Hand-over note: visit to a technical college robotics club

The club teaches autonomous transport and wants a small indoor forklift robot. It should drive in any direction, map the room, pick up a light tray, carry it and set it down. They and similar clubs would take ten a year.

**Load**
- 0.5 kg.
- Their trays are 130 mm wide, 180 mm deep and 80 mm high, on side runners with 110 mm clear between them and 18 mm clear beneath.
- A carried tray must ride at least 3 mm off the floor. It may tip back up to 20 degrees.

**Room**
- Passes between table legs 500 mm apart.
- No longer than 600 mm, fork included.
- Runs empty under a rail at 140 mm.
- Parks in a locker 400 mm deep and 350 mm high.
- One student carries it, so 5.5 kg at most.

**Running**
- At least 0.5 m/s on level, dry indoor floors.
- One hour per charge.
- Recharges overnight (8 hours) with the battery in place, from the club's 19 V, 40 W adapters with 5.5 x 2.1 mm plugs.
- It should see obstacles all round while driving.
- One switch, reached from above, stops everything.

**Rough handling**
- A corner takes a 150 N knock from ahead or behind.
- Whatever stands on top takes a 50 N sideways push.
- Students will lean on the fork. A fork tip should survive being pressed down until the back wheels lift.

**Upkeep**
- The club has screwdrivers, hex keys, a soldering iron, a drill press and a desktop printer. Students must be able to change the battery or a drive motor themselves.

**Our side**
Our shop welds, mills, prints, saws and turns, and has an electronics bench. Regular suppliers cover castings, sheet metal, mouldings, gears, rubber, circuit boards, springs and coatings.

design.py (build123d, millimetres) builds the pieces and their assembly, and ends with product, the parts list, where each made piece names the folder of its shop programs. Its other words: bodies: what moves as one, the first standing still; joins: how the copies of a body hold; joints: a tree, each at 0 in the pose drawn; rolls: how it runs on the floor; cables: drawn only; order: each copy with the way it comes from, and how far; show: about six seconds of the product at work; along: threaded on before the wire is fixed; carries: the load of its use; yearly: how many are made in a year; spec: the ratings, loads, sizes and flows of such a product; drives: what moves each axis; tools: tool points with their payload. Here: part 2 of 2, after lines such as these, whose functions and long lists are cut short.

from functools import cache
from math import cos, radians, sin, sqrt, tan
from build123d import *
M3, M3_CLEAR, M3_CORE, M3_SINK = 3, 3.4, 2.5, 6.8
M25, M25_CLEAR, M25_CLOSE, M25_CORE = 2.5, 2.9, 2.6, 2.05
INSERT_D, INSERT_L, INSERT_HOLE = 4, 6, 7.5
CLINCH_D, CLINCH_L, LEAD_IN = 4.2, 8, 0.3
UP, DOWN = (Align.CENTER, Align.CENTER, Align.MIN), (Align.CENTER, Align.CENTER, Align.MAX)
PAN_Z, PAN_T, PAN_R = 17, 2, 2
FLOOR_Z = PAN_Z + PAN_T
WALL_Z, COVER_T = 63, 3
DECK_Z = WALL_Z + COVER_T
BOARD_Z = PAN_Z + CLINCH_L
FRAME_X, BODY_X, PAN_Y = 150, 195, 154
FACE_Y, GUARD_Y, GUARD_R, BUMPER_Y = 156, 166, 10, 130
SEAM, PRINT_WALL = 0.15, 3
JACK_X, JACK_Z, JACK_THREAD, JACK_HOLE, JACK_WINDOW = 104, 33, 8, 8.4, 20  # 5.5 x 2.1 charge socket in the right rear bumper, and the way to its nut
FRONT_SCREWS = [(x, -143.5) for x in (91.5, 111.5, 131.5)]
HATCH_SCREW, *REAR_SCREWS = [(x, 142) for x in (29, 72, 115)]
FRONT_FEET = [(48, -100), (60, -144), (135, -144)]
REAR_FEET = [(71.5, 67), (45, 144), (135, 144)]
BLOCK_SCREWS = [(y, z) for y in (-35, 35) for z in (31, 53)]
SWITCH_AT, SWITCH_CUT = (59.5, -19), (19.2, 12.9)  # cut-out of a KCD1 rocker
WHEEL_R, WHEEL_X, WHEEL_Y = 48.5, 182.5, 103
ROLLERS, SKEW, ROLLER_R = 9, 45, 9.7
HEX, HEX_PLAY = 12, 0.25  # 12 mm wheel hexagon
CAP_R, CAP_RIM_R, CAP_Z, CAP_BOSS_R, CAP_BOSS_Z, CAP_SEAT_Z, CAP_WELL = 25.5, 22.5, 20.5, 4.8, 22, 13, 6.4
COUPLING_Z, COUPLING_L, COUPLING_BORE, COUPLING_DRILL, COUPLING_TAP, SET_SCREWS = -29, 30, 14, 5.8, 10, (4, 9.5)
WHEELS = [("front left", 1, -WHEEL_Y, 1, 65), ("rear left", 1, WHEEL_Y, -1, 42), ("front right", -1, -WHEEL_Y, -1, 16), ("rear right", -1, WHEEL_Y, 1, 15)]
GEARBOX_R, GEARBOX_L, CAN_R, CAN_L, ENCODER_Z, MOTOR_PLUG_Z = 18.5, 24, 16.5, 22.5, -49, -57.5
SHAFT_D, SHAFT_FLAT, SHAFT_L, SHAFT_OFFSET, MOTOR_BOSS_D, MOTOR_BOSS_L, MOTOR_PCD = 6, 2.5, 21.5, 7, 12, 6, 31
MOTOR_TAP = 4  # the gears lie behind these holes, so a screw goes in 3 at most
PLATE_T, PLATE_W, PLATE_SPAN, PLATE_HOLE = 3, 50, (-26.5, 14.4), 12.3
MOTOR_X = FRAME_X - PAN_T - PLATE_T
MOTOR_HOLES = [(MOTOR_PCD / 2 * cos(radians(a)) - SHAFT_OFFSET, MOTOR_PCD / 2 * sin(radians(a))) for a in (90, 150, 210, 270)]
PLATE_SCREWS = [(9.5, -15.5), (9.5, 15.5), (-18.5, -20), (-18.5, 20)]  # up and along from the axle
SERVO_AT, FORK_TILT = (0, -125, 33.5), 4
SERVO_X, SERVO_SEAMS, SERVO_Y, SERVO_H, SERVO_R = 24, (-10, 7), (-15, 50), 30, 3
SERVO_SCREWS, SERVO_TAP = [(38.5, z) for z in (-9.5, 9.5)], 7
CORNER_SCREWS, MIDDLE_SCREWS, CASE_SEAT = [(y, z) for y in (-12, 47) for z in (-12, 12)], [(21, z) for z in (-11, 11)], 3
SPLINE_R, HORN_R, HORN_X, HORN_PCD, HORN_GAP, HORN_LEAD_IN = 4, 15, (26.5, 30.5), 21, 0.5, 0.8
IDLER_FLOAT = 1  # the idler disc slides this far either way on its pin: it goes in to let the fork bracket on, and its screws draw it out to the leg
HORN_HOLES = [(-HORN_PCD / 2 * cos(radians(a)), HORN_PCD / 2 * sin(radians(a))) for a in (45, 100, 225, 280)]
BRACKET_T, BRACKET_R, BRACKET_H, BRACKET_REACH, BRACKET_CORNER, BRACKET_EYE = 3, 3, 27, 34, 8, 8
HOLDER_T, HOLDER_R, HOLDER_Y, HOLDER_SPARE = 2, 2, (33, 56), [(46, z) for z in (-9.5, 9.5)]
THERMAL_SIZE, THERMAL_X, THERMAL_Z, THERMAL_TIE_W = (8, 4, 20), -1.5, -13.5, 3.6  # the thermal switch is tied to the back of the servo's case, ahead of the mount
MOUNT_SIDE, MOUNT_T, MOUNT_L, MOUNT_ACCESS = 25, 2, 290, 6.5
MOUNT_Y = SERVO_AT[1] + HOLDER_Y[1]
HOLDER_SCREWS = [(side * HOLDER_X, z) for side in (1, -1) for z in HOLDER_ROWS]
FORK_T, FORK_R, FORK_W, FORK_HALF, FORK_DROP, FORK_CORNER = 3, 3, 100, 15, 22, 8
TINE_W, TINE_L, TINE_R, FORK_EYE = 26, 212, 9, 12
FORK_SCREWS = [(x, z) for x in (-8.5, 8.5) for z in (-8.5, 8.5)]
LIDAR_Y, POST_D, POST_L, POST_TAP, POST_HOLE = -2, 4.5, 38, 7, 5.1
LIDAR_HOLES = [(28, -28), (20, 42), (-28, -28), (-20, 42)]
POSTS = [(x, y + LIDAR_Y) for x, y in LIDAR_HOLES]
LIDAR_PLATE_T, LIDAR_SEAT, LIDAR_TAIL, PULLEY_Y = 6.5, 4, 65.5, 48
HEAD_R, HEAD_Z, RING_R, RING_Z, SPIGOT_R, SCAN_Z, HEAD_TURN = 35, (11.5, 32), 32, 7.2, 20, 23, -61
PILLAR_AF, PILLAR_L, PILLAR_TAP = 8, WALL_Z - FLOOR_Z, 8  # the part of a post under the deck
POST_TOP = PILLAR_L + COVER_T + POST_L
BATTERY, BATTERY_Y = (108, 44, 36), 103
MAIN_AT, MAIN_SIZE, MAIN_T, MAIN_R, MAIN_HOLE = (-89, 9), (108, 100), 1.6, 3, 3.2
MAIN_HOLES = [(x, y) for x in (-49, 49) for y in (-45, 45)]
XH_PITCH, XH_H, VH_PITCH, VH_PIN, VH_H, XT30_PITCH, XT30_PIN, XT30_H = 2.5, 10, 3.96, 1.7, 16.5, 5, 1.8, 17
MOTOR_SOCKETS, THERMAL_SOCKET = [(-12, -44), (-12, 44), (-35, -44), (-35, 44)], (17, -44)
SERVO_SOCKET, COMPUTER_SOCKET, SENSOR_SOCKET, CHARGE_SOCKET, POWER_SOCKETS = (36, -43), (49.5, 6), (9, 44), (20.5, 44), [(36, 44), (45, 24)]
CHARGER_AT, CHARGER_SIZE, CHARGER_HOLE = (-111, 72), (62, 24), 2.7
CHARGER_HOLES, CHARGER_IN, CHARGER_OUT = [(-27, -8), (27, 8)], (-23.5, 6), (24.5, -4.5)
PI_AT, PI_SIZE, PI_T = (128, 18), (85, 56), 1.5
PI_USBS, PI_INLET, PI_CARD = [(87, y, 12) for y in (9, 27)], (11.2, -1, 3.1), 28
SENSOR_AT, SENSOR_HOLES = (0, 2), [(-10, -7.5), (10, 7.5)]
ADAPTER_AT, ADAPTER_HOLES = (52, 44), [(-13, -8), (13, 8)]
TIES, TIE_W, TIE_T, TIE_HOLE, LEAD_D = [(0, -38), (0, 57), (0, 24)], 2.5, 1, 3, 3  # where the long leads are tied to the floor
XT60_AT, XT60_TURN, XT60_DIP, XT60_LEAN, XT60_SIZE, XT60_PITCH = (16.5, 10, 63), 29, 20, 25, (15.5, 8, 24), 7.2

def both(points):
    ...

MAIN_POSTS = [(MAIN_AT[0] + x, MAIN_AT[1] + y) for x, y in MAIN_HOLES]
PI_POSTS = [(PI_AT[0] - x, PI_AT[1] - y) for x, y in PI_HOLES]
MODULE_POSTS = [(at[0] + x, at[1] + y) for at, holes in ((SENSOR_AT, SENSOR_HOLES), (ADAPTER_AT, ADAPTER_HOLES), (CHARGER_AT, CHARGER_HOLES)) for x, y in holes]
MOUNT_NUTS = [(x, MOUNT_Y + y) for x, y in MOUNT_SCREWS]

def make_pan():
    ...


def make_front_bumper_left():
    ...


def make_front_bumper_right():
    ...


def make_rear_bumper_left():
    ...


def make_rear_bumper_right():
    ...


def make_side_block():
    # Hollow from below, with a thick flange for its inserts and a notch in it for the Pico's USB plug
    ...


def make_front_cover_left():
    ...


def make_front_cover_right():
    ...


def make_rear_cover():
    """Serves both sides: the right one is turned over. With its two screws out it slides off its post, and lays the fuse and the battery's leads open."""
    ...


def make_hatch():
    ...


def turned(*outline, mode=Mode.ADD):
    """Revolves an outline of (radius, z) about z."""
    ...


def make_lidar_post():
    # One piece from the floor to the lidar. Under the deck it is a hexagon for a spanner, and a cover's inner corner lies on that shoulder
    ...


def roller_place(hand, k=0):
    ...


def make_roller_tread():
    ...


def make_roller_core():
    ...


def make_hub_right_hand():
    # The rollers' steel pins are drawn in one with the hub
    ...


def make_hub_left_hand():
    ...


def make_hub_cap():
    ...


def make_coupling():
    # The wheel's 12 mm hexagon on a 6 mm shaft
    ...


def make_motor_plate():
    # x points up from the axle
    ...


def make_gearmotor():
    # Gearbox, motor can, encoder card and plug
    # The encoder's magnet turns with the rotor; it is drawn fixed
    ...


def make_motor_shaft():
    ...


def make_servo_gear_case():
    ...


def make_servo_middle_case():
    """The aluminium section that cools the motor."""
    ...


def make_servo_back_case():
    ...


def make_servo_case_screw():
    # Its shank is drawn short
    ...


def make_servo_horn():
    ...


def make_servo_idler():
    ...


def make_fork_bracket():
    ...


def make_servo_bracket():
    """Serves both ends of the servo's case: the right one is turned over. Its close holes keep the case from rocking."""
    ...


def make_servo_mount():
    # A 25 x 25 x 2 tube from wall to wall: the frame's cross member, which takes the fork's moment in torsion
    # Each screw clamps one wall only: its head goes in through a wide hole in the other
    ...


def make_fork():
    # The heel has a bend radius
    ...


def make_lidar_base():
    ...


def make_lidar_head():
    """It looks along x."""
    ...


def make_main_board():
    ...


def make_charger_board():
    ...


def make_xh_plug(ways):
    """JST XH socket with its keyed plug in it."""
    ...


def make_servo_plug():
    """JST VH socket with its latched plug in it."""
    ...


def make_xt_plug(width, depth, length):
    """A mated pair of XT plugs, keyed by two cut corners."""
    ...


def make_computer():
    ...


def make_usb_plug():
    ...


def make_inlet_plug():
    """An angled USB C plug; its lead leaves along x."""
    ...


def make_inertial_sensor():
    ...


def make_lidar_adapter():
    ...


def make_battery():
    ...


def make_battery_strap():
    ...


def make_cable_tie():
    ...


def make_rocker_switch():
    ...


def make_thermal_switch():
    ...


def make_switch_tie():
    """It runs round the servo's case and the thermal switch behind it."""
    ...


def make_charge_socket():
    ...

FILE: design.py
# ---------------------------------------------------------------- standard parts

def make_screw(d, length, head, height, cross=True):
    """Pan, button and cap screws."""
    with BuildPart() as screw:
        Cylinder(head / 2, height, align=UP)
        fillet(screw.edges().sort_by(Axis.Z)[-1], 0.3 if height >= d else 0.58 * height)
        Cylinder(d / 2, length, align=DOWN)
        with BuildSketch(Plane.XY.offset(height)):
            if cross:
                Rectangle(d, d / 4)
                Rectangle(d / 4, d)
            else:
                RegularPolygon(0.4 * d, 6)
        extrude(amount=-height / 2, mode=Mode.SUBTRACT)
    return screw.part


def make_countersunk_screw(length):
    with BuildPart() as screw:
        turned((0, -length), (M3 / 2, -length), (M3 / 2, -1.86), (3.36, 0), (1.1, 0), (1.1, -1.2), (0, -1.2))
    return screw.part


def make_set_screw(length):
    with BuildPart() as screw:
        turned((0, -length), (1.1, -length), (M3 / 2, 0.4 - length), (M3 / 2, 0), (0.8, 0), (0.8, -1.5), (0, -1.5))
    return screw.part


def make_lock_nut():
    with BuildPart() as nut:
        with BuildSketch():
            RegularPolygon(2.75, 6, major_radius=False)
        extrude(amount=2.4)
        Cylinder(2.5, 4, align=UP)
        Hole(M3 / 2)
    return nut.part


def make_socket_nut():
    with BuildPart() as nut:
        with BuildSketch():
            RegularPolygon(6.5, 6, major_radius=False)
            Circle(JACK_THREAD / 2, mode=Mode.SUBTRACT)
        extrude(amount=4)
    return nut.part


def make_clinch_nut():
    with BuildPart() as nut:
        turned((M3 / 2, -0.9), (CLINCH_D / 2, -0.9), (CLINCH_D / 2, 0), (3.15, 0), (3.15, 1.5), (M3 / 2, 1.5))
    return nut.part


def make_bush(outside, thread, z0, z1):
    """Heat-set inserts and self-clinching standoffs."""
    with BuildPart() as bush:
        turned((thread / 2, z0), (outside / 2, z0), (outside / 2, z1), (thread / 2, z1))
    return bush.part


# ---------------------------------------------------------------- places

OVER = Rot(180, 0, 0)
AXLES = [Plane((side * WHEEL_X, y, WHEEL_R), x_dir=(0, 0, 1), z_dir=(side, 0, 0)).location for _, side, y, _, _ in WHEELS]
MOTORS = [axle * Pos(0, 0, MOTOR_X - WHEEL_X) for axle in AXLES]
HUBS = [axle * Rot(0, 0, wheel[4]) for axle, wheel in zip(AXLES, WHEELS)]
ROLLER_PLACES = [hub * roller_place(wheel[3], k) for hub, wheel in zip(HUBS, WHEELS) for k in range(ROLLERS)]
SET_SCREW_PLACES = [hub * Pos(SHAFT_FLAT + 4, 0, COUPLING_Z + z) * Rot(0, 90, 0) for hub in HUBS for z in SET_SCREWS]
SIDES = [Rot(0, 0, 0), Rot(0, 0, 180)]
BLOCK_PLACES = [side * Pos(FRAME_X, y, z) * Rot(0, -90, 0) for side in SIDES for y, z in BLOCK_SCREWS]
TOPS = both(FRONT_SCREWS) + both([HATCH_SCREW, *REAR_SCREWS])
FEET = both(FRONT_FEET) + both(REAR_FEET)
SERVO, LIDAR, MAIN = Pos(*SERVO_AT), Pos(0, LIDAR_Y, DECK_Z + POST_L), Pos(*MAIN_AT, BOARD_Z + MAIN_T)
FORK, COMPUTER = SERVO * Rot(-FORK_TILT, 0, 0), Pos(*PI_AT, BOARD_Z) * Rot(0, 0, 180)
XT60 = Pos(*XT60_AT) * Rot(0, 0, XT60_TURN) * Rot(0, 90 + XT60_DIP, 0) * Rot(0, 0, -XT60_LEAN) * Pos(0, 0, -XT60_SIZE[2] / 2)
CHARGER = Pos(*CHARGER_AT, BOARD_Z + MAIN_T)
FORWARD, BACKWARD = Rot(90, 0, 0), Rot(-90, 0, 0)
JACK, COMPUTER_PLUG = Pos(-JACK_X, FACE_Y, JACK_Z) * BACKWARD, MAIN * Pos(*COMPUTER_SOCKET) * Rot(0, 0, -90)

if __name__ == "__main__":
    pan_m3 = {length: make_screw(M3, length, 5.6, 2.4) for length in (6, 8, 12)}
    pan_m25 = {length: make_screw(M25, length, 5, 2.1) for length in (6, 8)}
    button = {length: make_screw(M3, length, 5.7, 1.65, cross=False) for length in (6, 8)}
    cap_screw, sunk_screw, set_screw, nut = make_screw(M3, 20, 5.5, 3, cross=False), make_countersunk_screw(6), make_set_screw(4), make_lock_nut()
    insert, standoff_m3, standoff_m25 = make_bush(INSERT_D, M3, -INSERT_L, 0), make_bush(CLINCH_D, M3, 0, CLINCH_L), make_bush(CLINCH_D, M25, 0, CLINCH_L)
    side_block, rear_cover, post = make_side_block(), make_rear_cover(), make_lidar_post()
    servo_bracket, clinch_nut, case_screw = make_servo_bracket(), make_clinch_nut(), make_servo_case_screw()
    gearmotor, shaft, motor_plate, coupling, cap = make_gearmotor(), make_motor_shaft(), make_motor_plate(), make_coupling(), make_hub_cap()
    right_hub, left_hub, core, tread = make_hub_right_hand(), make_hub_left_hand(), make_roller_core(), make_roller_tread()
    two_way, six_way, xt30, usb_plug, tie = make_xh_plug(2), make_xh_plug(6), make_xt_plug(10.2, 5.2, XT30_H), make_usb_plug(), make_cable_tie()

    assembly = Compound(children=[
        Location() * make_pan(),  # Pan-1
        Location() * make_front_bumper_left(),  # Front bumper left-1
        Location() * make_front_bumper_right(),  # Front bumper right-1
        Location() * make_rear_bumper_left(),  # Rear bumper left-1
        Location() * make_rear_bumper_right(),  # Rear bumper right-1
        *[side * side_block for side in SIDES],  # Side block
        Pos(0, 0, WALL_Z) * make_front_cover_left(),  # Front cover left-1
        Pos(0, 0, WALL_Z) * make_front_cover_right(),  # Front cover right-1
        Pos(0, 0, WALL_Z) * rear_cover,  # Rear cover-1
        Pos(0, 0, DECK_Z) * Rot(0, 180, 0) * rear_cover,  # Rear cover-2
        Pos(0, 0, WALL_Z) * make_hatch(),  # Hatch-1
        *[Pos(x, y, WALL_Z) * insert for x, y in TOPS],  # Insert
        *[Pos(x, y, FLOOR_Z) * OVER * insert for x, y in FEET],  # Insert
        *[place * insert for place in BLOCK_PLACES],  # Insert
        *[Pos(x, y, DECK_Z) * pan_m3[8] for x, y in TOPS],  # Cover screw
        *[Pos(x, y, PAN_Z) * OVER * button[8] for x, y in FEET],  # Frame screw
        *[place * Pos(0, 0, PAN_T) * button[8] for place in BLOCK_PLACES],  # Frame screw
        *[place * gearmotor for place in MOTORS],  # Gearmotor
        *[hub * Pos(0, 0, MOTOR_X - WHEEL_X) * shaft for hub in HUBS],  # Motor shaft
        *[place * motor_plate for place in MOTORS],  # Motor plate
        *[place * Pos(x, y, PLATE_T) * sunk_screw for place in MOTORS for x, y in MOTOR_HOLES],  # Motor screw
        *[place * Pos(x, y, PLATE_T + PAN_T) * pan_m3[6] for place in MOTORS for x, y in PLATE_SCREWS],  # Plate screw
        *[hub * Pos(0, 0, COUPLING_Z) * Rot(0, 0, 90) * coupling for hub in HUBS],  # Coupling
        *[place * set_screw for place in SET_SCREW_PLACES],  # Set screw
        *[hub * right_hub for hub, wheel in zip(HUBS, WHEELS) if wheel[3] > 0],  # Hub right hand
        *[hub * left_hub for hub, wheel in zip(HUBS, WHEELS) if wheel[3] < 0],  # Hub left hand
        *[hub * cap for hub in HUBS],  # Hub cap
        *[hub * Pos(0, 0, CAP_SEAT_Z) * cap_screw for hub in HUBS],  # Wheel screw
        *[place * core for place in ROLLER_PLACES],  # Roller core
        *[place * tread for place in ROLLER_PLACES],  # Roller tread
        Pos(0, MOUNT_Y, FLOOR_Z) * make_servo_mount(),  # Servo mount-1
        *[SERVO * Rot(0, turn, 0) * servo_bracket for turn in (0, 180)],  # Servo bracket
        *[SERVO * Pos(x, HOLDER_Y[1] - HOLDER_T, z) * FORWARD * clinch_nut for x, z in HOLDER_SCREWS],  # Clinch nut
        *[Pos(x, y, PAN_Z) * OVER * clinch_nut for x, y in MOUNT_NUTS],  # Clinch nut
        SERVO * make_servo_gear_case(),  # Servo gear case-1
        SERVO * make_servo_middle_case(),  # Servo middle case-1
        SERVO * make_servo_back_case(),  # Servo back case-1
        *[SERVO * Pos(SERVO_X - CASE_SEAT, y, z) * Rot(0, 90, 0) * case_screw for y, z in CORNER_SCREWS + MIDDLE_SCREWS],  # Servo case screw
        FORK * make_servo_horn(),  # Servo horn-1
        FORK * make_servo_idler(),  # Servo idler-1
        FORK * make_fork_bracket(),  # Fork bracket-1
        FORK * make_fork(),  # Fork-1
        *[SERVO * Pos(x, HOLDER_Y[1] + MOUNT_T, z) * BACKWARD * button[6] for x, z in HOLDER_SCREWS],  # Bracket screw
        *[Pos(x, y, FLOOR_Z + MOUNT_T) * button[6] for x, y in MOUNT_NUTS],  # Mount screw
        *[FORK * Pos(x, -BRACKET_REACH - FORK_T, z) * FORWARD * pan_m3[12] for x, z in FORK_SCREWS],  # Fork screw
        *[FORK * Pos(x, BRACKET_T - BRACKET_REACH, z) * BACKWARD * nut for x, z in FORK_SCREWS],  # Lock nut
        *[SERVO * Pos(side * (SERVO_X + HOLDER_T), y, z) * Rot(0, side * 90, 0) * pan_m25[8] for side in (1, -1) for y, z in SERVO_SCREWS],  # Servo screw
        *[FORK * Pos(side * (HORN_X[1] + BRACKET_T), y, z) * Rot(0, side * 90, 0) * pan_m25[8] for side in (1, -1) for y, z in HORN_HOLES],  # Horn screw
        *[Pos(x, y, FLOOR_Z) * post for x, y in POSTS],  # Lidar post
        *[Pos(x, y, PAN_Z) * OVER * button[8] for x, y in POSTS],  # Frame screw
        *[LIDAR * Pos(x, y, LIDAR_SEAT) * pan_m25[8] for x, y in LIDAR_HOLES],  # Post screw
        LIDAR * make_lidar_base(),  # Lidar base-1
        LIDAR * Rot(0, 0, HEAD_TURN) * make_lidar_head(),  # Lidar head-1
        Pos(*SWITCH_AT, DECK_Z) * make_rocker_switch(),  # Rocker switch-1
        SERVO * Pos(THERMAL_X, SERVO_Y[1] + THERMAL_SIZE[1] / 2, THERMAL_Z) * make_thermal_switch(),  # Thermal switch-1
        SERVO * Pos(THERMAL_X, 0, 0) * make_switch_tie(),  # Switch tie-1
        Pos(0, BATTERY_Y, FLOOR_Z) * make_battery(),  # Battery-1
        Pos(0, BATTERY_Y, FLOOR_Z) * make_battery_strap(),  # Battery strap-1
        *[Pos(x, y, FLOOR_Z) * tie for x, y in TIES],  # Cable tie
        XT60 * make_xt_plug(*XT60_SIZE),  # Battery plug-1
        JACK * make_charge_socket(),  # Charge socket-1
        JACK * Pos(0, 0, -PRINT_WALL) * OVER * make_socket_nut(),  # Socket nut-1
        *[Pos(x, y, PAN_Z) * standoff_m3 for x, y in MAIN_POSTS],  # Board standoff
        *[Pos(x, y, PAN_Z) * standoff_m25 for x, y in PI_POSTS + MODULE_POSTS],  # Card standoff
        Pos(*MAIN_AT, BOARD_Z) * make_main_board(),  # Main board-1
        *[MAIN * Pos(x, y) * pan_m3[6] for x, y in MAIN_HOLES],  # Board screw
        *[MAIN * Pos(x, y) * SIDES[y > 0] * six_way for x, y in MOTOR_SOCKETS],  # Motor plug
        COMPUTER_PLUG * make_xh_plug(7),  # Computer plug-1
        MAIN * Pos(*SENSOR_SOCKET) * make_xh_plug(4),  # Sensor plug-1
        MAIN * Pos(*CHARGE_SOCKET) * two_way,  # Charge plug-1
        MAIN * Pos(*SERVO_SOCKET) * make_servo_plug(),  # Servo plug-1
        MAIN * Pos(*THERMAL_SOCKET) * two_way,  # Thermal plug-1
        *[MAIN * Pos(x, y) * xt30 for x, y in POWER_SOCKETS],  # Power plug
        Pos(*CHARGER_AT, BOARD_Z) * make_charger_board(),  # Charger board-1
        CHARGER * Pos(*CHARGER_OUT) * two_way,  # Charge plug-2
        CHARGER * Pos(*CHARGER_IN) * make_xh_plug(3),  # Adapter plug-1
        COMPUTER * make_computer(),  # Computer-1
        *[COMPUTER * Pos(*socket) * usb_plug for socket in PI_USBS],  # USB plug
        COMPUTER * Pos(*PI_INLET) * make_inlet_plug(),  # Inlet plug-1
        Pos(*SENSOR_AT, BOARD_Z) * make_inertial_sensor(),  # Inertial sensor-1
        Pos(*ADAPTER_AT, BOARD_Z) * make_lidar_adapter(),  # Lidar adapter-1
        *[Pos(x, y, BOARD_Z + PI_T) * pan_m25[6] for x, y in PI_POSTS],  # Card screw
        *[Pos(x, y, BOARD_Z + MAIN_T) * pan_m25[6] for x, y in MODULE_POSTS],  # Card screw
    ])


# ---------------------------------------------------------------- product

def copies(name, first, count=1):
    return [f"{name}-{first + k}" for k in range(count)]


def at(place, *point):
    return [round(v, 3) for v in (place * Pos(*point)).position]


def way(place, *direction):
    return [round(v, 5) for v in (place * Pos(*direction)).position - place.position]


def made(name, material, finish, **more):
    return {name: {"folder": name.lower().replace(" ", "_"), "material": material, "finish": finish, **more}}


def bought(name, what, finish=None, **more):
    return {name: {"bought": what, **({"finish": finish} if finish else {}), **more}}


def thread(d, start, end, male=False):
    return {"male": male, "d": d, "pitch": 0.5 if d == M3 else 0.45, "from": list(start), "to": list(end)}


def put(names, source=None, travel=30, **more):
    return {"put": [names] if isinstance(names, str) else list(names), **({"from": list(source), "travel": travel} if source else {}), **more}


def group(name, *steps):
    return {"group": name, "steps": list(steps)}


YELLOW, FROSTED, BLACK = "#e6cf4a plastic", "#c8cbd6 plastic", "#1d1d20 plastic"
GEARMOTOR = "DC gear motor JGB37-520 12 V 8 W, 56:1, 178 rpm, with Hall encoder and plug"
SERVO_UNIT = "robot servo RDS5160 6 V 3.5 A, 5.7 N m stall, with horn and idler discs"
LIDAR_UNIT = "lidar RPLIDAR A1 5 V 2.5 W with its belt motor"
WHEEL_SET = "mecanum wheel 97 mm with nine rubber rollers and a 12 mm hexagon, from a set of two left-hand and two right-hand"
HUB_NAMES = ["Hub right hand-1", "Hub left hand-1", "Hub left hand-2", "Hub right hand-2"]
BUMPERS = ["Front bumper left-1", "Front bumper right-1", "Rear bumper left-1", "Rear bumper right-1"]
SERVO_CASES = ["Servo gear case-1", "Servo middle case-1", "Servo back case-1", *copies("Servo case screw", 1, 6)]
CLINCHED = copies("Board standoff", 1, 4) + copies("Card standoff", 1, 10) + copies("Clinch nut", 5, 6)
BOARD_PLUGS = [*copies("Motor plug", 1, 4), "Computer plug-1", "Sensor plug-1", "Charge plug-1", "Servo plug-1", "Thermal plug-1", *copies("Power plug", 1, 2)]
CHARGER_PLUGS = ["Charge plug-2", "Adapter plug-1"]
ABOVE, BELOW, AHEAD, BEHIND, LEFT, RIGHT = (0, 0, 1), (0, 0, -1), (0, -1, 0), (0, 1, 0), (1, 0, 0), (-1, 0, 0)

pieces = {
    **made("Pan", "aluminium 5052-H32", "black anodised"),
    **made("Front bumper left", "PETG", YELLOW), **made("Front bumper right", "PETG", YELLOW),
    **made("Rear bumper left", "PETG", YELLOW), **made("Rear bumper right", "PETG", YELLOW), **made("Side block", "PETG", YELLOW),
    **made("Front cover left", "acrylic", FROSTED), **made("Front cover right", "acrylic", FROSTED), **made("Rear cover", "acrylic", FROSTED), **made("Hatch", "acrylic", FROSTED),
    **made("Motor plate", "mild steel S235", "zinc steel", threads=[thread(M3, (x, y, PLATE_T), (x, y, 0)) for x, y in PLATE_SCREWS]),
    **made("Servo mount", "aluminium 6063-T6", "aluminium"), **made("Servo bracket", "aluminium 5052-H32", "aluminium"), **made("Fork bracket", "aluminium 5052-H32", "aluminium"),
    **made("Fork", "aluminium 5052-H32", "#ecd450 paint"),
    **made("Lidar post", "aluminium 6061-T6", "black anodised", threads=[thread(M3, (0, 0, 0), (0, 0, PILLAR_TAP)), thread(M25, (0, 0, POST_TOP), (0, 0, POST_TOP - POST_TAP))]),
    **made("Main board", "FR4", "green plastic"), **made("Charger board", "FR4", "green plastic"),
    **bought("Hub right hand", WHEEL_SET, BLACK, material="PA6", grams=85), **bought("Hub left hand", WHEEL_SET, BLACK, material="PA6", grams=85),
    **bought("Roller core", WHEEL_SET, "white plastic", material="PA6", grams=4), **bought("Roller tread", WHEEL_SET, "#2e2f33 rubber", material="rubber NR", grams=8.6),
    **bought("Hub cap", "cap supplied with the 97 mm mecanum wheel", "#66645f plastic", material="ABS", grams=15),
    **bought("Coupling", "hexagon wheel coupling 12 x 30 for a 6 mm shaft", "brass", material="brass C360", grams=27,
             threads=[thread(M3, (0, 0, COUPLING_L), (0, 0, COUPLING_L - COUPLING_TAP)), *[thread(M3, (0, -HEX / 2, z), (0, 0.25 - SHAFT_D / 2, z)) for z in SET_SCREWS]]),
    **bought("Gearmotor", GEARMOTOR, "steel", grams=165, threads=[thread(M3, (x, y, 0), (x, y, -MOTOR_TAP)) for x, y in MOTOR_HOLES]),
    **bought("Motor shaft", GEARMOTOR, "steel", grams=7),
    **bought("Servo gear case", SERVO_UNIT, BLACK, grams=55, threads=[thread(M25, (-SERVO_X, y, z), (SERVO_TAP - SERVO_X, y, z)) for y, z in SERVO_SCREWS]),
    **bought("Servo middle case", SERVO_UNIT, "#b01e55 paint", material="aluminium 6061-T6", grams=72),
    **bought("Servo back case", SERVO_UNIT, BLACK, grams=31, threads=[thread(M25, (SERVO_X, y, z), (SERVO_X - SERVO_TAP, y, z)) for y, z in SERVO_SCREWS]),
    **bought("Servo case screw", SERVO_UNIT, "steel", grams=0.3),
    **bought("Servo horn", SERVO_UNIT, "aluminium", grams=9, threads=[thread(M25, (-HORN_X[1], y, z), (-HORN_X[0], y, z)) for y, z in HORN_HOLES]),
    **bought("Servo idler", SERVO_UNIT, "aluminium", grams=8, threads=[thread(M25, (HORN_X[1], y, z), (HORN_X[0], y, z)) for y, z in HORN_HOLES]),
    **bought("Lidar base", LIDAR_UNIT, "#2a2a2d plastic", grams=105), **bought("Lidar head", LIDAR_UNIT, "#333336 plastic", grams=65),
    **bought("Rocker switch", "rocker switch KCD1 21 x 15, snap-in, 12 V 16 A", BLACK, grams=4),
    **bought("Thermal switch", "thermal switch KSD9700 45 C, normally closed", BLACK, grams=2),
    **bought("Switch tie", "cable tie 3.6 x 300", BLACK, material="PA6", grams=1, flexible=True),
    **bought("Battery", "lithium battery pack 3S 11.1 V 5.2 Ah 58 Wh with a built-in protection and balancing board and its thermistor", "#c8355a plastic", grams=380),
    **bought("Battery strap", "hook-and-loop strap 20 x 250", "black fabric", material="fabric", grams=5, flexible=True),
    **bought("Cable tie", "cable tie 2.5 x 100", BLACK, material="PA6", grams=0.3, flexible=True),
    **bought("Battery plug", "XT60 plug and socket 30 A", "#dcb85c plastic", grams=7),
    **bought("Motor plug", "JST XH 6-way socket and plug 3 A", "white plastic", grams=1),
    **bought("Computer plug", "JST XH 7-way socket and plug 3 A", "white plastic", grams=1),
    **bought("Sensor plug", "JST XH 4-way socket and plug 3 A", "white plastic", grams=1),
    **bought("Charge plug", "JST XH 2-way socket and plug 3 A", "white plastic", grams=1),
    **bought("Adapter plug", "JST XH 3-way socket and plug 3 A", "white plastic", grams=1),
    **bought("Charge socket", "JACK 5.5x2.1"), **bought("Socket nut", "ISO4035 M8x1"),
    **bought("Servo plug", "JST VH 3-way socket and plug 10 A", "white plastic", grams=2),
    **bought("Thermal plug", "JST XH 2-way socket and plug 3 A", "white plastic", grams=1),
    **bought("Power plug", "XT30 socket and plug 15 A", "#dcb85c plastic", grams=2),
    **bought("Computer", "Raspberry Pi 4 computer 5 V 6 W with heat sink", "#2c7a3f plastic", grams=50),
    **bought("USB plug", "USB A plug", BLACK, grams=4), **bought("Inlet plug", "USB C plug, angled, 3 A", BLACK, grams=3),
    **bought("Inertial sensor", "inertial sensor module BNO055 3.3 V 0.05 W with plug", "#24479a plastic", grams=4),
    **bought("Lidar adapter", "USB serial adapter CP2102 5 V 0.1 W with plugs", "#2c7a3f plastic", grams=7),
    **bought("Insert", "INSERT M3x6"), **bought("Board standoff", "STANDOFF M3x8"), **bought("Card standoff", "STANDOFF M2.5x8"), **bought("Lock nut", "ISO10511 M3"), **bought("Clinch nut", "CLINCH M3"),
    **bought("Cover screw", "ISO7045 M3x8"), **bought("Frame screw", "ISO7380 M3x8"), **bought("Motor screw", "ISO10642 M3x6"), **bought("Plate screw", "ISO7045 M3x6"),
    **bought("Set screw", "ISO4026 M3x4"), **bought("Wheel screw", "ISO4762 M3x20", "blackened steel"), **bought("Mount screw", "ISO7380 M3x6"), **bought("Fork screw", "ISO7045 M3x12"),
    **bought("Bracket screw", "ISO7380 M3x6"), **bought("Servo screw", "ISO7045 M2.5x8"), **bought("Horn screw", "ISO7045 M2.5x8"),
    **bought("Post screw", "ISO7045 M2.5x8", "blackened steel"), **bought("Board screw", "ISO7045 M3x6"), **bought("Card screw", "ISO7045 M2.5x6"),
}

bodies = {"frame": ["Pan-1"],
          "fork": ["Servo horn-1", "Servo idler-1", "Fork bracket-1", "Fork-1", *copies("Fork screw", 1, 4), *copies("Lock nut", 1, 4), *copies("Horn screw", 1, 8)],
          "lidar head": ["Lidar head-1"]}
joints = [{"name": "fork", "type": "hinge", "on": "frame", "moves": "fork", "at": list(SERVO_AT), "axis": list(RIGHT), "range": [-6.5, 90 - FORK_TILT]},  # from tips on the floor to upright, limited by the controller
          {"name": "lidar", "type": "hinge", "on": "frame", "moves": "lidar head", "at": at(LIDAR, 0, 0, 4), "axis": list(ABOVE)}]
drives = [{"joint": "fork", "by": ["Servo gear case-1", "Servo horn-1"], "rated": 1.9, "peak": 5.7, "speed": 350},
          {"joint": "lidar", "by": ["Lidar base-1", "Lidar head-1"], "rated": 0.01, "peak": 0.03, "speed": 1980}]
joins = [*[[name, "Pan-1", "press"] for name in CLINCHED],  # clinched: the sheet flows into their groove
         *[[f"Clinch nut-{k + 1}", f"Servo bracket-{k // 2 + 1}", "press"] for k in range(4)],
         *[[name, "Main board-1", "solder"] for name in BOARD_PLUGS],  # only the socket is soldered; its plug, drawn in one with it, pulls out
         *[[name, "Charger board-1", "solder"] for name in CHARGER_PLUGS],
         *[[name, "Computer-1", "press"] for name in (*copies("USB plug", 1, 2), "Inlet plug-1")],  # held by spring contacts
         ["Switch tie-1", "Thermal switch-1", "tie"], ["Switch tie-1", "Servo middle case-1", "tie"],
         ["Rocker switch-1", "Front cover left-1", "snap"], ["Battery strap-1", "Battery-1", "tie"], ["Battery strap-1", "Pan-1", "tie"],
         *[[name, "Pan-1", "tie"] for name in copies("Cable tie", 1, len(TIES))]]
block_steps, motor_steps, bumper_steps, wheel_steps, rolling = [], [], [], [], []

for n, out in enumerate((LEFT, RIGHT)):
    inserts, inward = copies("Insert", 25 + 4 * n, 4), (-out[0], 0, 0)
    joins += [[name, f"Side block-{n + 1}", "press"] for name in inserts]  # knurled, and melted in with an iron
    block_steps += [group(f"block {n + 1}", put(f"Side block-{n + 1}"), put(inserts, inward, 10)), put(f"@block {n + 1}", out), put(copies("Frame screw", 13 + 4 * n, 4), inward, 12)]

for n, bumper in enumerate(BUMPERS):
    tops, feet = copies("Insert", 1 + 3 * n, 3), copies("Insert", 13 + 3 * n, 3)
    joins += [[name, bumper, "press"] for name in tops + feet]  # knurled, and melted in with an iron
    socket = [put("Charge socket-1", BEHIND, 15), put("Socket nut-1", AHEAD)] if bumper == "Rear bumper right-1" else []
    bumper_steps += [group(f"bumper {n + 1}", put(bumper), put(tops, ABOVE, 10), put(feet, BELOW, 10), *socket), put(f"@bumper {n + 1}", ABOVE, 60), put(copies("Frame screw", 1 + 3 * n, 3), BELOW, 12)]

for n, (name, side, y, hand, _) in enumerate(WHEELS):
    wheel, hub, out, first = f"{name} wheel", HUB_NAMES[n], (side, 0, 0), ROLLERS * n + 1
    motor, shaft_name, set_screws = f"Gearmotor-{n + 1}", f"Motor shaft-{n + 1}", copies("Set screw", 2 * n + 1, 2)
    bodies[wheel] = [shaft_name, f"Coupling-{n + 1}", *set_screws, hub, f"Hub cap-{n + 1}", f"Wheel screw-{n + 1}"]
    joints.append({"name": wheel, "type": "hinge", "on": "frame", "moves": wheel, "at": [side * MOTOR_X, y, WHEEL_R], "axis": list(LEFT)})
    drives.append({"joint": wheel, "by": [motor, shaft_name], "rated": 0.35, "peak": 0.6, "speed": 990})  # on 11.1 V: 165 rpm free, 2 A at stall through its bridge
    rolling.append([wheel, *copies("Roller tread", first, ROLLERS)])
    motor_steps += [group(f"{name} motor", put([motor, shaft_name]), put(f"Motor plate-{n + 1}", out), put(copies("Motor screw", 4 * n + 1, 4), out, 12),
                          put(f"Coupling-{n + 1}", out, 20), put(set_screws, way(HUBS[n], 1, 0, 0), 8)),
                    put(f"@{name} motor", ABOVE, 50), put(copies("Plate screw", 4 * n + 1, 4), out, 10)]
    for k in range(first, first + ROLLERS):
        roller, place = f"roller {k}", ROLLER_PLACES[k - 1]
        bodies[roller] = [f"Roller core-{k}", f"Roller tread-{k}"]
        joints.append({"name": roller, "type": "hinge", "on": wheel, "moves": roller, "at": at(place, 0, 0, 0), "axis": way(place, 0, 0, 1)})
    wheel_steps += [put([hub, *copies("Roller core", first, ROLLERS), *copies("Roller tread", first, ROLLERS)], out, 60), put(f"Hub cap-{n + 1}", out, 20), put(f"Wheel screw-{n + 1}", out)]

# The lift is screwed to its tube on the bench, where a driver has free way to the bracket screws. Both go into the bare pan together, and are screwed down from above.
# To change the servo, covers and front bumpers come off, and lift and tube come out as they went in. Motors, boards and battery come out with the frame left whole.
# Set screws and the screws of wheels, motors, motor plates, servo, mount, brackets, horns and posts' feet go in with medium thread locker
order = [
    put("Pan-1"), put(CLINCHED, BELOW, 12), *block_steps,
    group("fork", put("Fork bracket-1"), put("Fork-1", way(FORK, *AHEAD)), put(copies("Fork screw", 1, 4), way(FORK, *AHEAD), 15), put(copies("Lock nut", 1, 4), way(FORK, *BEHIND), 8)),
    *[group(f"bracket {n}", put(f"Servo bracket-{n}"), put(copies("Clinch nut", 2 * n - 1, 2), AHEAD, 5)) for n in (1, 2)],
    group("lift", put([*SERVO_CASES, "Servo horn-1", "Servo idler-1"]), put("Thermal switch-1", BEHIND), put("Switch tie-1", in_place="threaded"),
          put("@bracket 1", LEFT), put(copies("Servo screw", 1, 2), LEFT, 10), put("@bracket 2", RIGHT), put(copies("Servo screw", 3, 2), RIGHT, 10),
          put("@fork", AHEAD, 40, aside={"Servo idler-1": [-IDLER_FLOAT, 0, 0]}), put(copies("Horn screw", 5, 4), RIGHT, 10), put(copies("Horn screw", 1, 4), LEFT, 10),
          put("Servo mount-1", BEHIND), put(copies("Bracket screw", 1, 4), BEHIND, 32)),
    put("@lift", ABOVE, 60), put(copies("Mount screw", 1, 6), ABOVE, 32), *bumper_steps, *motor_steps,
    group("board", put("Main board-1"), put(BOARD_PLUGS, ABOVE, 10)), put("@board", ABOVE, 50), put(copies("Board screw", 1, 4), ABOVE, 10),
    group("charger", put("Charger board-1"), put(CHARGER_PLUGS, ABOVE, 10)), put("@charger", ABOVE, 50),
    put(["Computer-1", "Inertial sensor-1", "Lidar adapter-1"], ABOVE, 50), put(copies("Card screw", 1, 10), ABOVE, 10), put(copies("USB plug", 1, 2), RIGHT, 12), put("Inlet plug-1", BEHIND, 10),
    put(copies("Lidar post", 1, 4), ABOVE, 50), put(copies("Frame screw", 21, 4), BELOW, 12),
    put("Battery-1", ABOVE, 50), put("Battery strap-1", in_place="threaded"), put("Battery plug-1", ABOVE),
    *[put(name, in_place="threaded") for name in copies("Cable tie", 1, len(TIES))], *wheel_steps,
    group("switch cover", put("Front cover left-1"), put("Rocker switch-1", ABOVE, 25)),
    *[put(name, ABOVE, 50) for name in ("@switch cover", "Front cover right-1", "Rear cover-1", "Rear cover-2", "Hatch-1")], put(copies("Cover screw", 1, 12), ABOVE, 12),
    put(["Lidar base-1", "Lidar head-1"], ABOVE), put(copies("Post screw", 1, 4), ABOVE, 12),
]


def cable(d, colour, *corners):
    """A lead on the frame: it runs from corner to corner, and bends round each as widely as its neighbours allow."""
    p = [Vector(*corner) for corner in corners]
    ways = [(b - a).normalized() for a, b in zip(p, p[1:])]
    room = [(b - a).length / (1 if k in (0, len(ways) - 1) else 2) for k, (a, b) in enumerate(zip(p, p[1:]))]
    points = [(p[0], ways[0])]
    for k in range(1, len(ways)):
        before, after, reach = ways[k - 1], ways[k], min(room[k - 1], room[k]) - 0.5
        middle = p[k] + (after - before).normalized() * reach * tan(radians(before.get_angle(after)) / 4)
        points += [(p[k] - before * reach, before), (middle, (before + after).normalized()), (p[k] + after * reach, after)]
    points.append((p[-1], ways[-1]))
    return {"d": d, "finish": f"{colour} rubber", "through": [["frame", [round(v, 2) for v in q], [round(v, 3) for v in w]] for q, w in points]}


def out_of(place, point, direction=ABOVE, run=12):
    """Where a lead leaves its plug, and its first corner."""
    return [at(place, *point), at(place * Pos(*point), *[run * v for v in direction])]


def from_socket(socket, height=XH_H, aside=0, run=12):
    return out_of(MAIN, (socket[0] + aside, socket[1], height), run=run)

def through_tie(n):
    """Two corners on the floor, from left to right."""
    return [(TIES[n][0] + side * 13, TIES[n][1], FLOOR_Z + LEAD_D / 2) for side in (1, -1)]


def motor_lead(n, *corners):
    return cable(LEAD_D, "black", *out_of(MOTORS[n], (3, 0, MOTOR_PLUG_Z), BELOW, 11), *corners, *from_socket(MOTOR_SOCKETS[n])[::-1])


def servo_lead(k, colour):
    """One of three wires side by side; they lie on the case and pass through the window behind it."""
    x = 1.5 * k
    return cable(1.4, colour, (x + 3, -140, 27), (x + 3, -147, 27), (x + 3, -147, 49.6), (x + 3, -122, 49.4), (x + 7, -54 + 2 * k, 49.4),
                 *from_socket(SERVO_SOCKET, VH_H, VH_PITCH * k, 8.5 - 2 * k)[::-1])


# Rails
#   11.1 V, 11.4 A with every drive stalled: battery > XT60 > main board J1 > 15 A fuse F1 > J2 > rocker > bridges and converters, in 1.5 mm2. The rocker is the stop: it cuts every drive.
#   Ahead of the fuse the pack's own protection board guards the leads. The computer keeps its card read-only, so it may be switched off at any time.
#   19 V, 1.3 A from a plain adapter (15 to 24 V, 30 W): charge socket > charger board J1 > 3 A fuse > blocking diode > three-cell charger CN3703, in 0.34 mm2.
#   12.6 V, 1.67 A: charger board J2 > main board J10 > 3 A fuse F3 > J1 > battery, in 0.34 mm2. No diode follows the charger, so each cell reaches 4.20 V;
#   the pack balances its own cells there, and stays in the robot.
#   6.5 V, 5 A: converter U7 > 10 milliohm shunt > MOSFET switch > resettable fuse F8 > J9 > servo.
#   5.1 V, 3 A: converter U6 > 3 A fuse F2 > J7 > the computer's USB C inlet > USB > adapter > lidar.
#   5 V, 0.2 A: regulator U8 > Pico, U9.   3.3 V, 0.1 A: regulator U9 > encoders, inertial sensor, USB bridge U10, current amplifier U15, the comparators' reference.
# Loads and inputs
#   Wheel motors: MOSFET bridges on drivers U2 to U5. Comparators U11 to U14 chop at 2.1 A (about 2.5 A in a reversal at speed), and resettable fuses F4 to F7 open on a lasting stall or a short.
#   By J3 to J6 (3 A) and a six-core lead: 0.25 mm2 for the motor, 0.08 for the encoder's supply and its two channels to the Pico, which switches off a driven wheel that gives no pulse for 0.5 s.
#   Fork servo: 3.5 A at stall, which leaves it 6 V, and a Pico pulse, by J9 and three wires of 0.34 mm2. The Pico reads its current through U15, and opens the switch after 2 s over
#   the rated 1.2 A or 0.3 s over 2.5 A; the fork then sinks. The switch is open while the Pico is in reset, and F8 opens on a lasting 2.5 A whatever the firmware does.
#   Thermal switch: normally closed, on the servo's case, by J11 and two wires of 0.08 mm2. When it opens, latch U16, fed by U7, opens the servo's MOSFET switch until the rocker has been off;
#   a broken or unplugged lead does the same.
#   Computer: from J7 one lead to its inlet, and one from U10 to a USB A socket for the serial link.
#   Inertial sensor: I2C by J8.   Lidar: one lead for the scanner, one for its motor.   Rocker: two flag receptacles.
# The servo's case and the lidar's base stand still, so no lead crosses a joint. There is no brake and no fan.
ADAPTER, SENSOR, SWITCH = Pos(*ADAPTER_AT, BOARD_Z + MAIN_T), Pos(*SENSOR_AT, BOARD_Z + MAIN_T), Pos(*SWITCH_AT, DECK_Z)
USB_LEADS = [out_of(COMPUTER * Pos(*socket), (16, 0, 0), LEFT) for socket in PI_USBS]
cables = [
    motor_lead(0, (75, -66, 54), (60, -40, 49), (34, -38.5, 22), *through_tie(0), (-33, -38.5, 32), (-42, -22, 49), (-72, -22, 49)),
    motor_lead(1, (80, 78, 42), (80, 57, 30), *through_tie(1), (-33, 59.5, 44), (-52, 59.5, 57), (-76, 57, 56)),
    motor_lead(2, (-80, -62, 53)),
    motor_lead(3, (-80, 72, 57)),
    servo_lead(-1, "black"), servo_lead(0, "red"), servo_lead(1, "white"),
    cable(1.4, "grey", *out_of(SERVO, (THERMAL_X - 3, SERVO_Y[1] + 2, THERMAL_Z + THERMAL_SIZE[2]), run=6), (THERMAL_X - 3, -60, 46), (-14, -50, 46), (-60, -46, 46), *from_socket(THERMAL_SOCKET, run=7)[::-1]),
    *[cable(3, colour, *out_of(Pos(0, BATTERY_Y, FLOOR_Z), (BATTERY[0] / 2, -16, 29 - 2 * k), LEFT, 10.5), (63, 52, 52 - 2 * k), *out_of(XT60, (k * XT60_PITCH / 2, 0, XT60_SIZE[2]), run=14)[::-1])
      for k, colour in ((-1, "black"), (1, "red"))],
    *[cable(3, colour, *out_of(XT60, (k * XT60_PITCH / 2, 0, 0), BELOW, 10), (-24, 12 - k, 57 - 2 * k), *from_socket(POWER_SOCKETS[0], XT30_H, -k * XT30_PITCH / 2, 14 - 1.5 * k)[::-1])
      for k, colour in ((-1, "black"), (1, "red"))],
    cable(LEAD_D, "black", *out_of(JACK, (0, 0, -13), BELOW, 17), (-82, 126, JACK_Z), (-82, 102, 36), (-84, 78, 45), *out_of(CHARGER, (*CHARGER_IN, XH_H))[::-1]),
    cable(LEAD_D, "black", *out_of(CHARGER, (*CHARGER_OUT, XH_H)), *from_socket(CHARGE_SOCKET)[::-1]),
    *[cable(2.6, "red", *from_socket(POWER_SOCKETS[1], XT30_H, k * XT30_PITCH / 2, 9), (-31 + 2 * k, 2 + 2 * k, 52), (25, -4 + 2 * k, 46), *out_of(SWITCH, (3.5 * k, 2.4, -15), BEHIND, 12 + 2 * k)[::-1])
      for k in (-1, 1)],
    cable(LEAD_D, "black", *out_of(COMPUTER_PLUG, (-4, 0, XH_H), run=11), (-20, 22, 47), *through_tie(2)[::-1], (60, 25, 21), *out_of(COMPUTER * Pos(*PI_INLET), (14, -6, 0), LEFT, 15)[::-1]),
    cable(2.6, "black", *out_of(COMPUTER_PLUG, (5, 0, XH_H), run=9), (-18, -9, 43), USB_LEADS[1][0]),
    cable(2, "grey", *from_socket(SENSOR_SOCKET), (-62, 42, 48), (-30, 38, 48), *out_of(SENSOR, (-9, 4, 8), run=14)[::-1]),
    cable(3, "black", *USB_LEADS[0], (13, 32, 38), (50, 25, 38), (86, 21, 37), *out_of(ADAPTER, (21, -3, 3), LEFT, 13)[::-1]),
    cable(2.6, "black", *out_of(ADAPTER, (0, 7, 8), run=9), (44, 12, 47), (20, -13, 55), *out_of(LIDAR, (6, -10, -7), BELOW, 35)[::-1]),
    cable(1.4, "white", *out_of(ADAPTER, (-8, 7, 8), run=7), (22, 16, 44), (-4, -12, 58), *out_of(LIDAR, (-18, -6, -7), BELOW, 26)[::-1]),
]

product = {
    "name": "Mecanum-wheel fork robot", "yearly": 10,
    "pieces": pieces, "bodies": bodies, "joins": joins, "joints": joints, "drives": drives, "cables": cables, "order": order,
    "rolls": {"along": list(AHEAD), "wheels": rolling},
    "tools": [{"on": "Fork-1", "at": at(FORK, 0, -BRACKET_REACH - FORK_T - TINE_L / 2, FORK_T - FORK_DROP), "payload_kg": 0.5}],
    "show": [{"move": {"fork": -FORK_TILT, "lidar": 360}, "seconds": 1}, {"move": {"roll": 220, "lidar": 1080}, "seconds": 1.5}, {"move": {"fork": 45, "lidar": 1620}, "seconds": 1.3},
             {"move": {"roll": 0, "lidar": 2340}, "seconds": 1.5}, {"move": {"fork": 0, "lidar": 2880}, "seconds": 1.2}],
    "carries": [{"on": ["Fork-1"], "newtons": 5}],
    "spec": {"grams": 4300, "size": [541, 411, 136], "volts": 11.1, "watts": 35, "run_hours": 1,
             "loads": [{"on": "Fork-1", "newtons": 17, "way": list(BELOW), "at": at(FORK, (FORK_W - TINE_W) / 2, TINE_R - BRACKET_REACH - FORK_T - TINE_L, FORK_T - FORK_DROP)},  # on one tip: more lifts the rear wheels
                       {"on": "Front bumper left-1", "newtons": 150, "way": list(BEHIND), "at": [WHEEL_X, -GUARD_Y, WHEEL_R]},  # a knock on the wheel guard
                       {"on": "Lidar base-1", "newtons": 50, "way": list(BEHIND), "at": at(LIDAR, 0, LIDAR_HOLES[0][1], LIDAR_SEAT)}]},  # a push on the lidar: more slides the robot
}
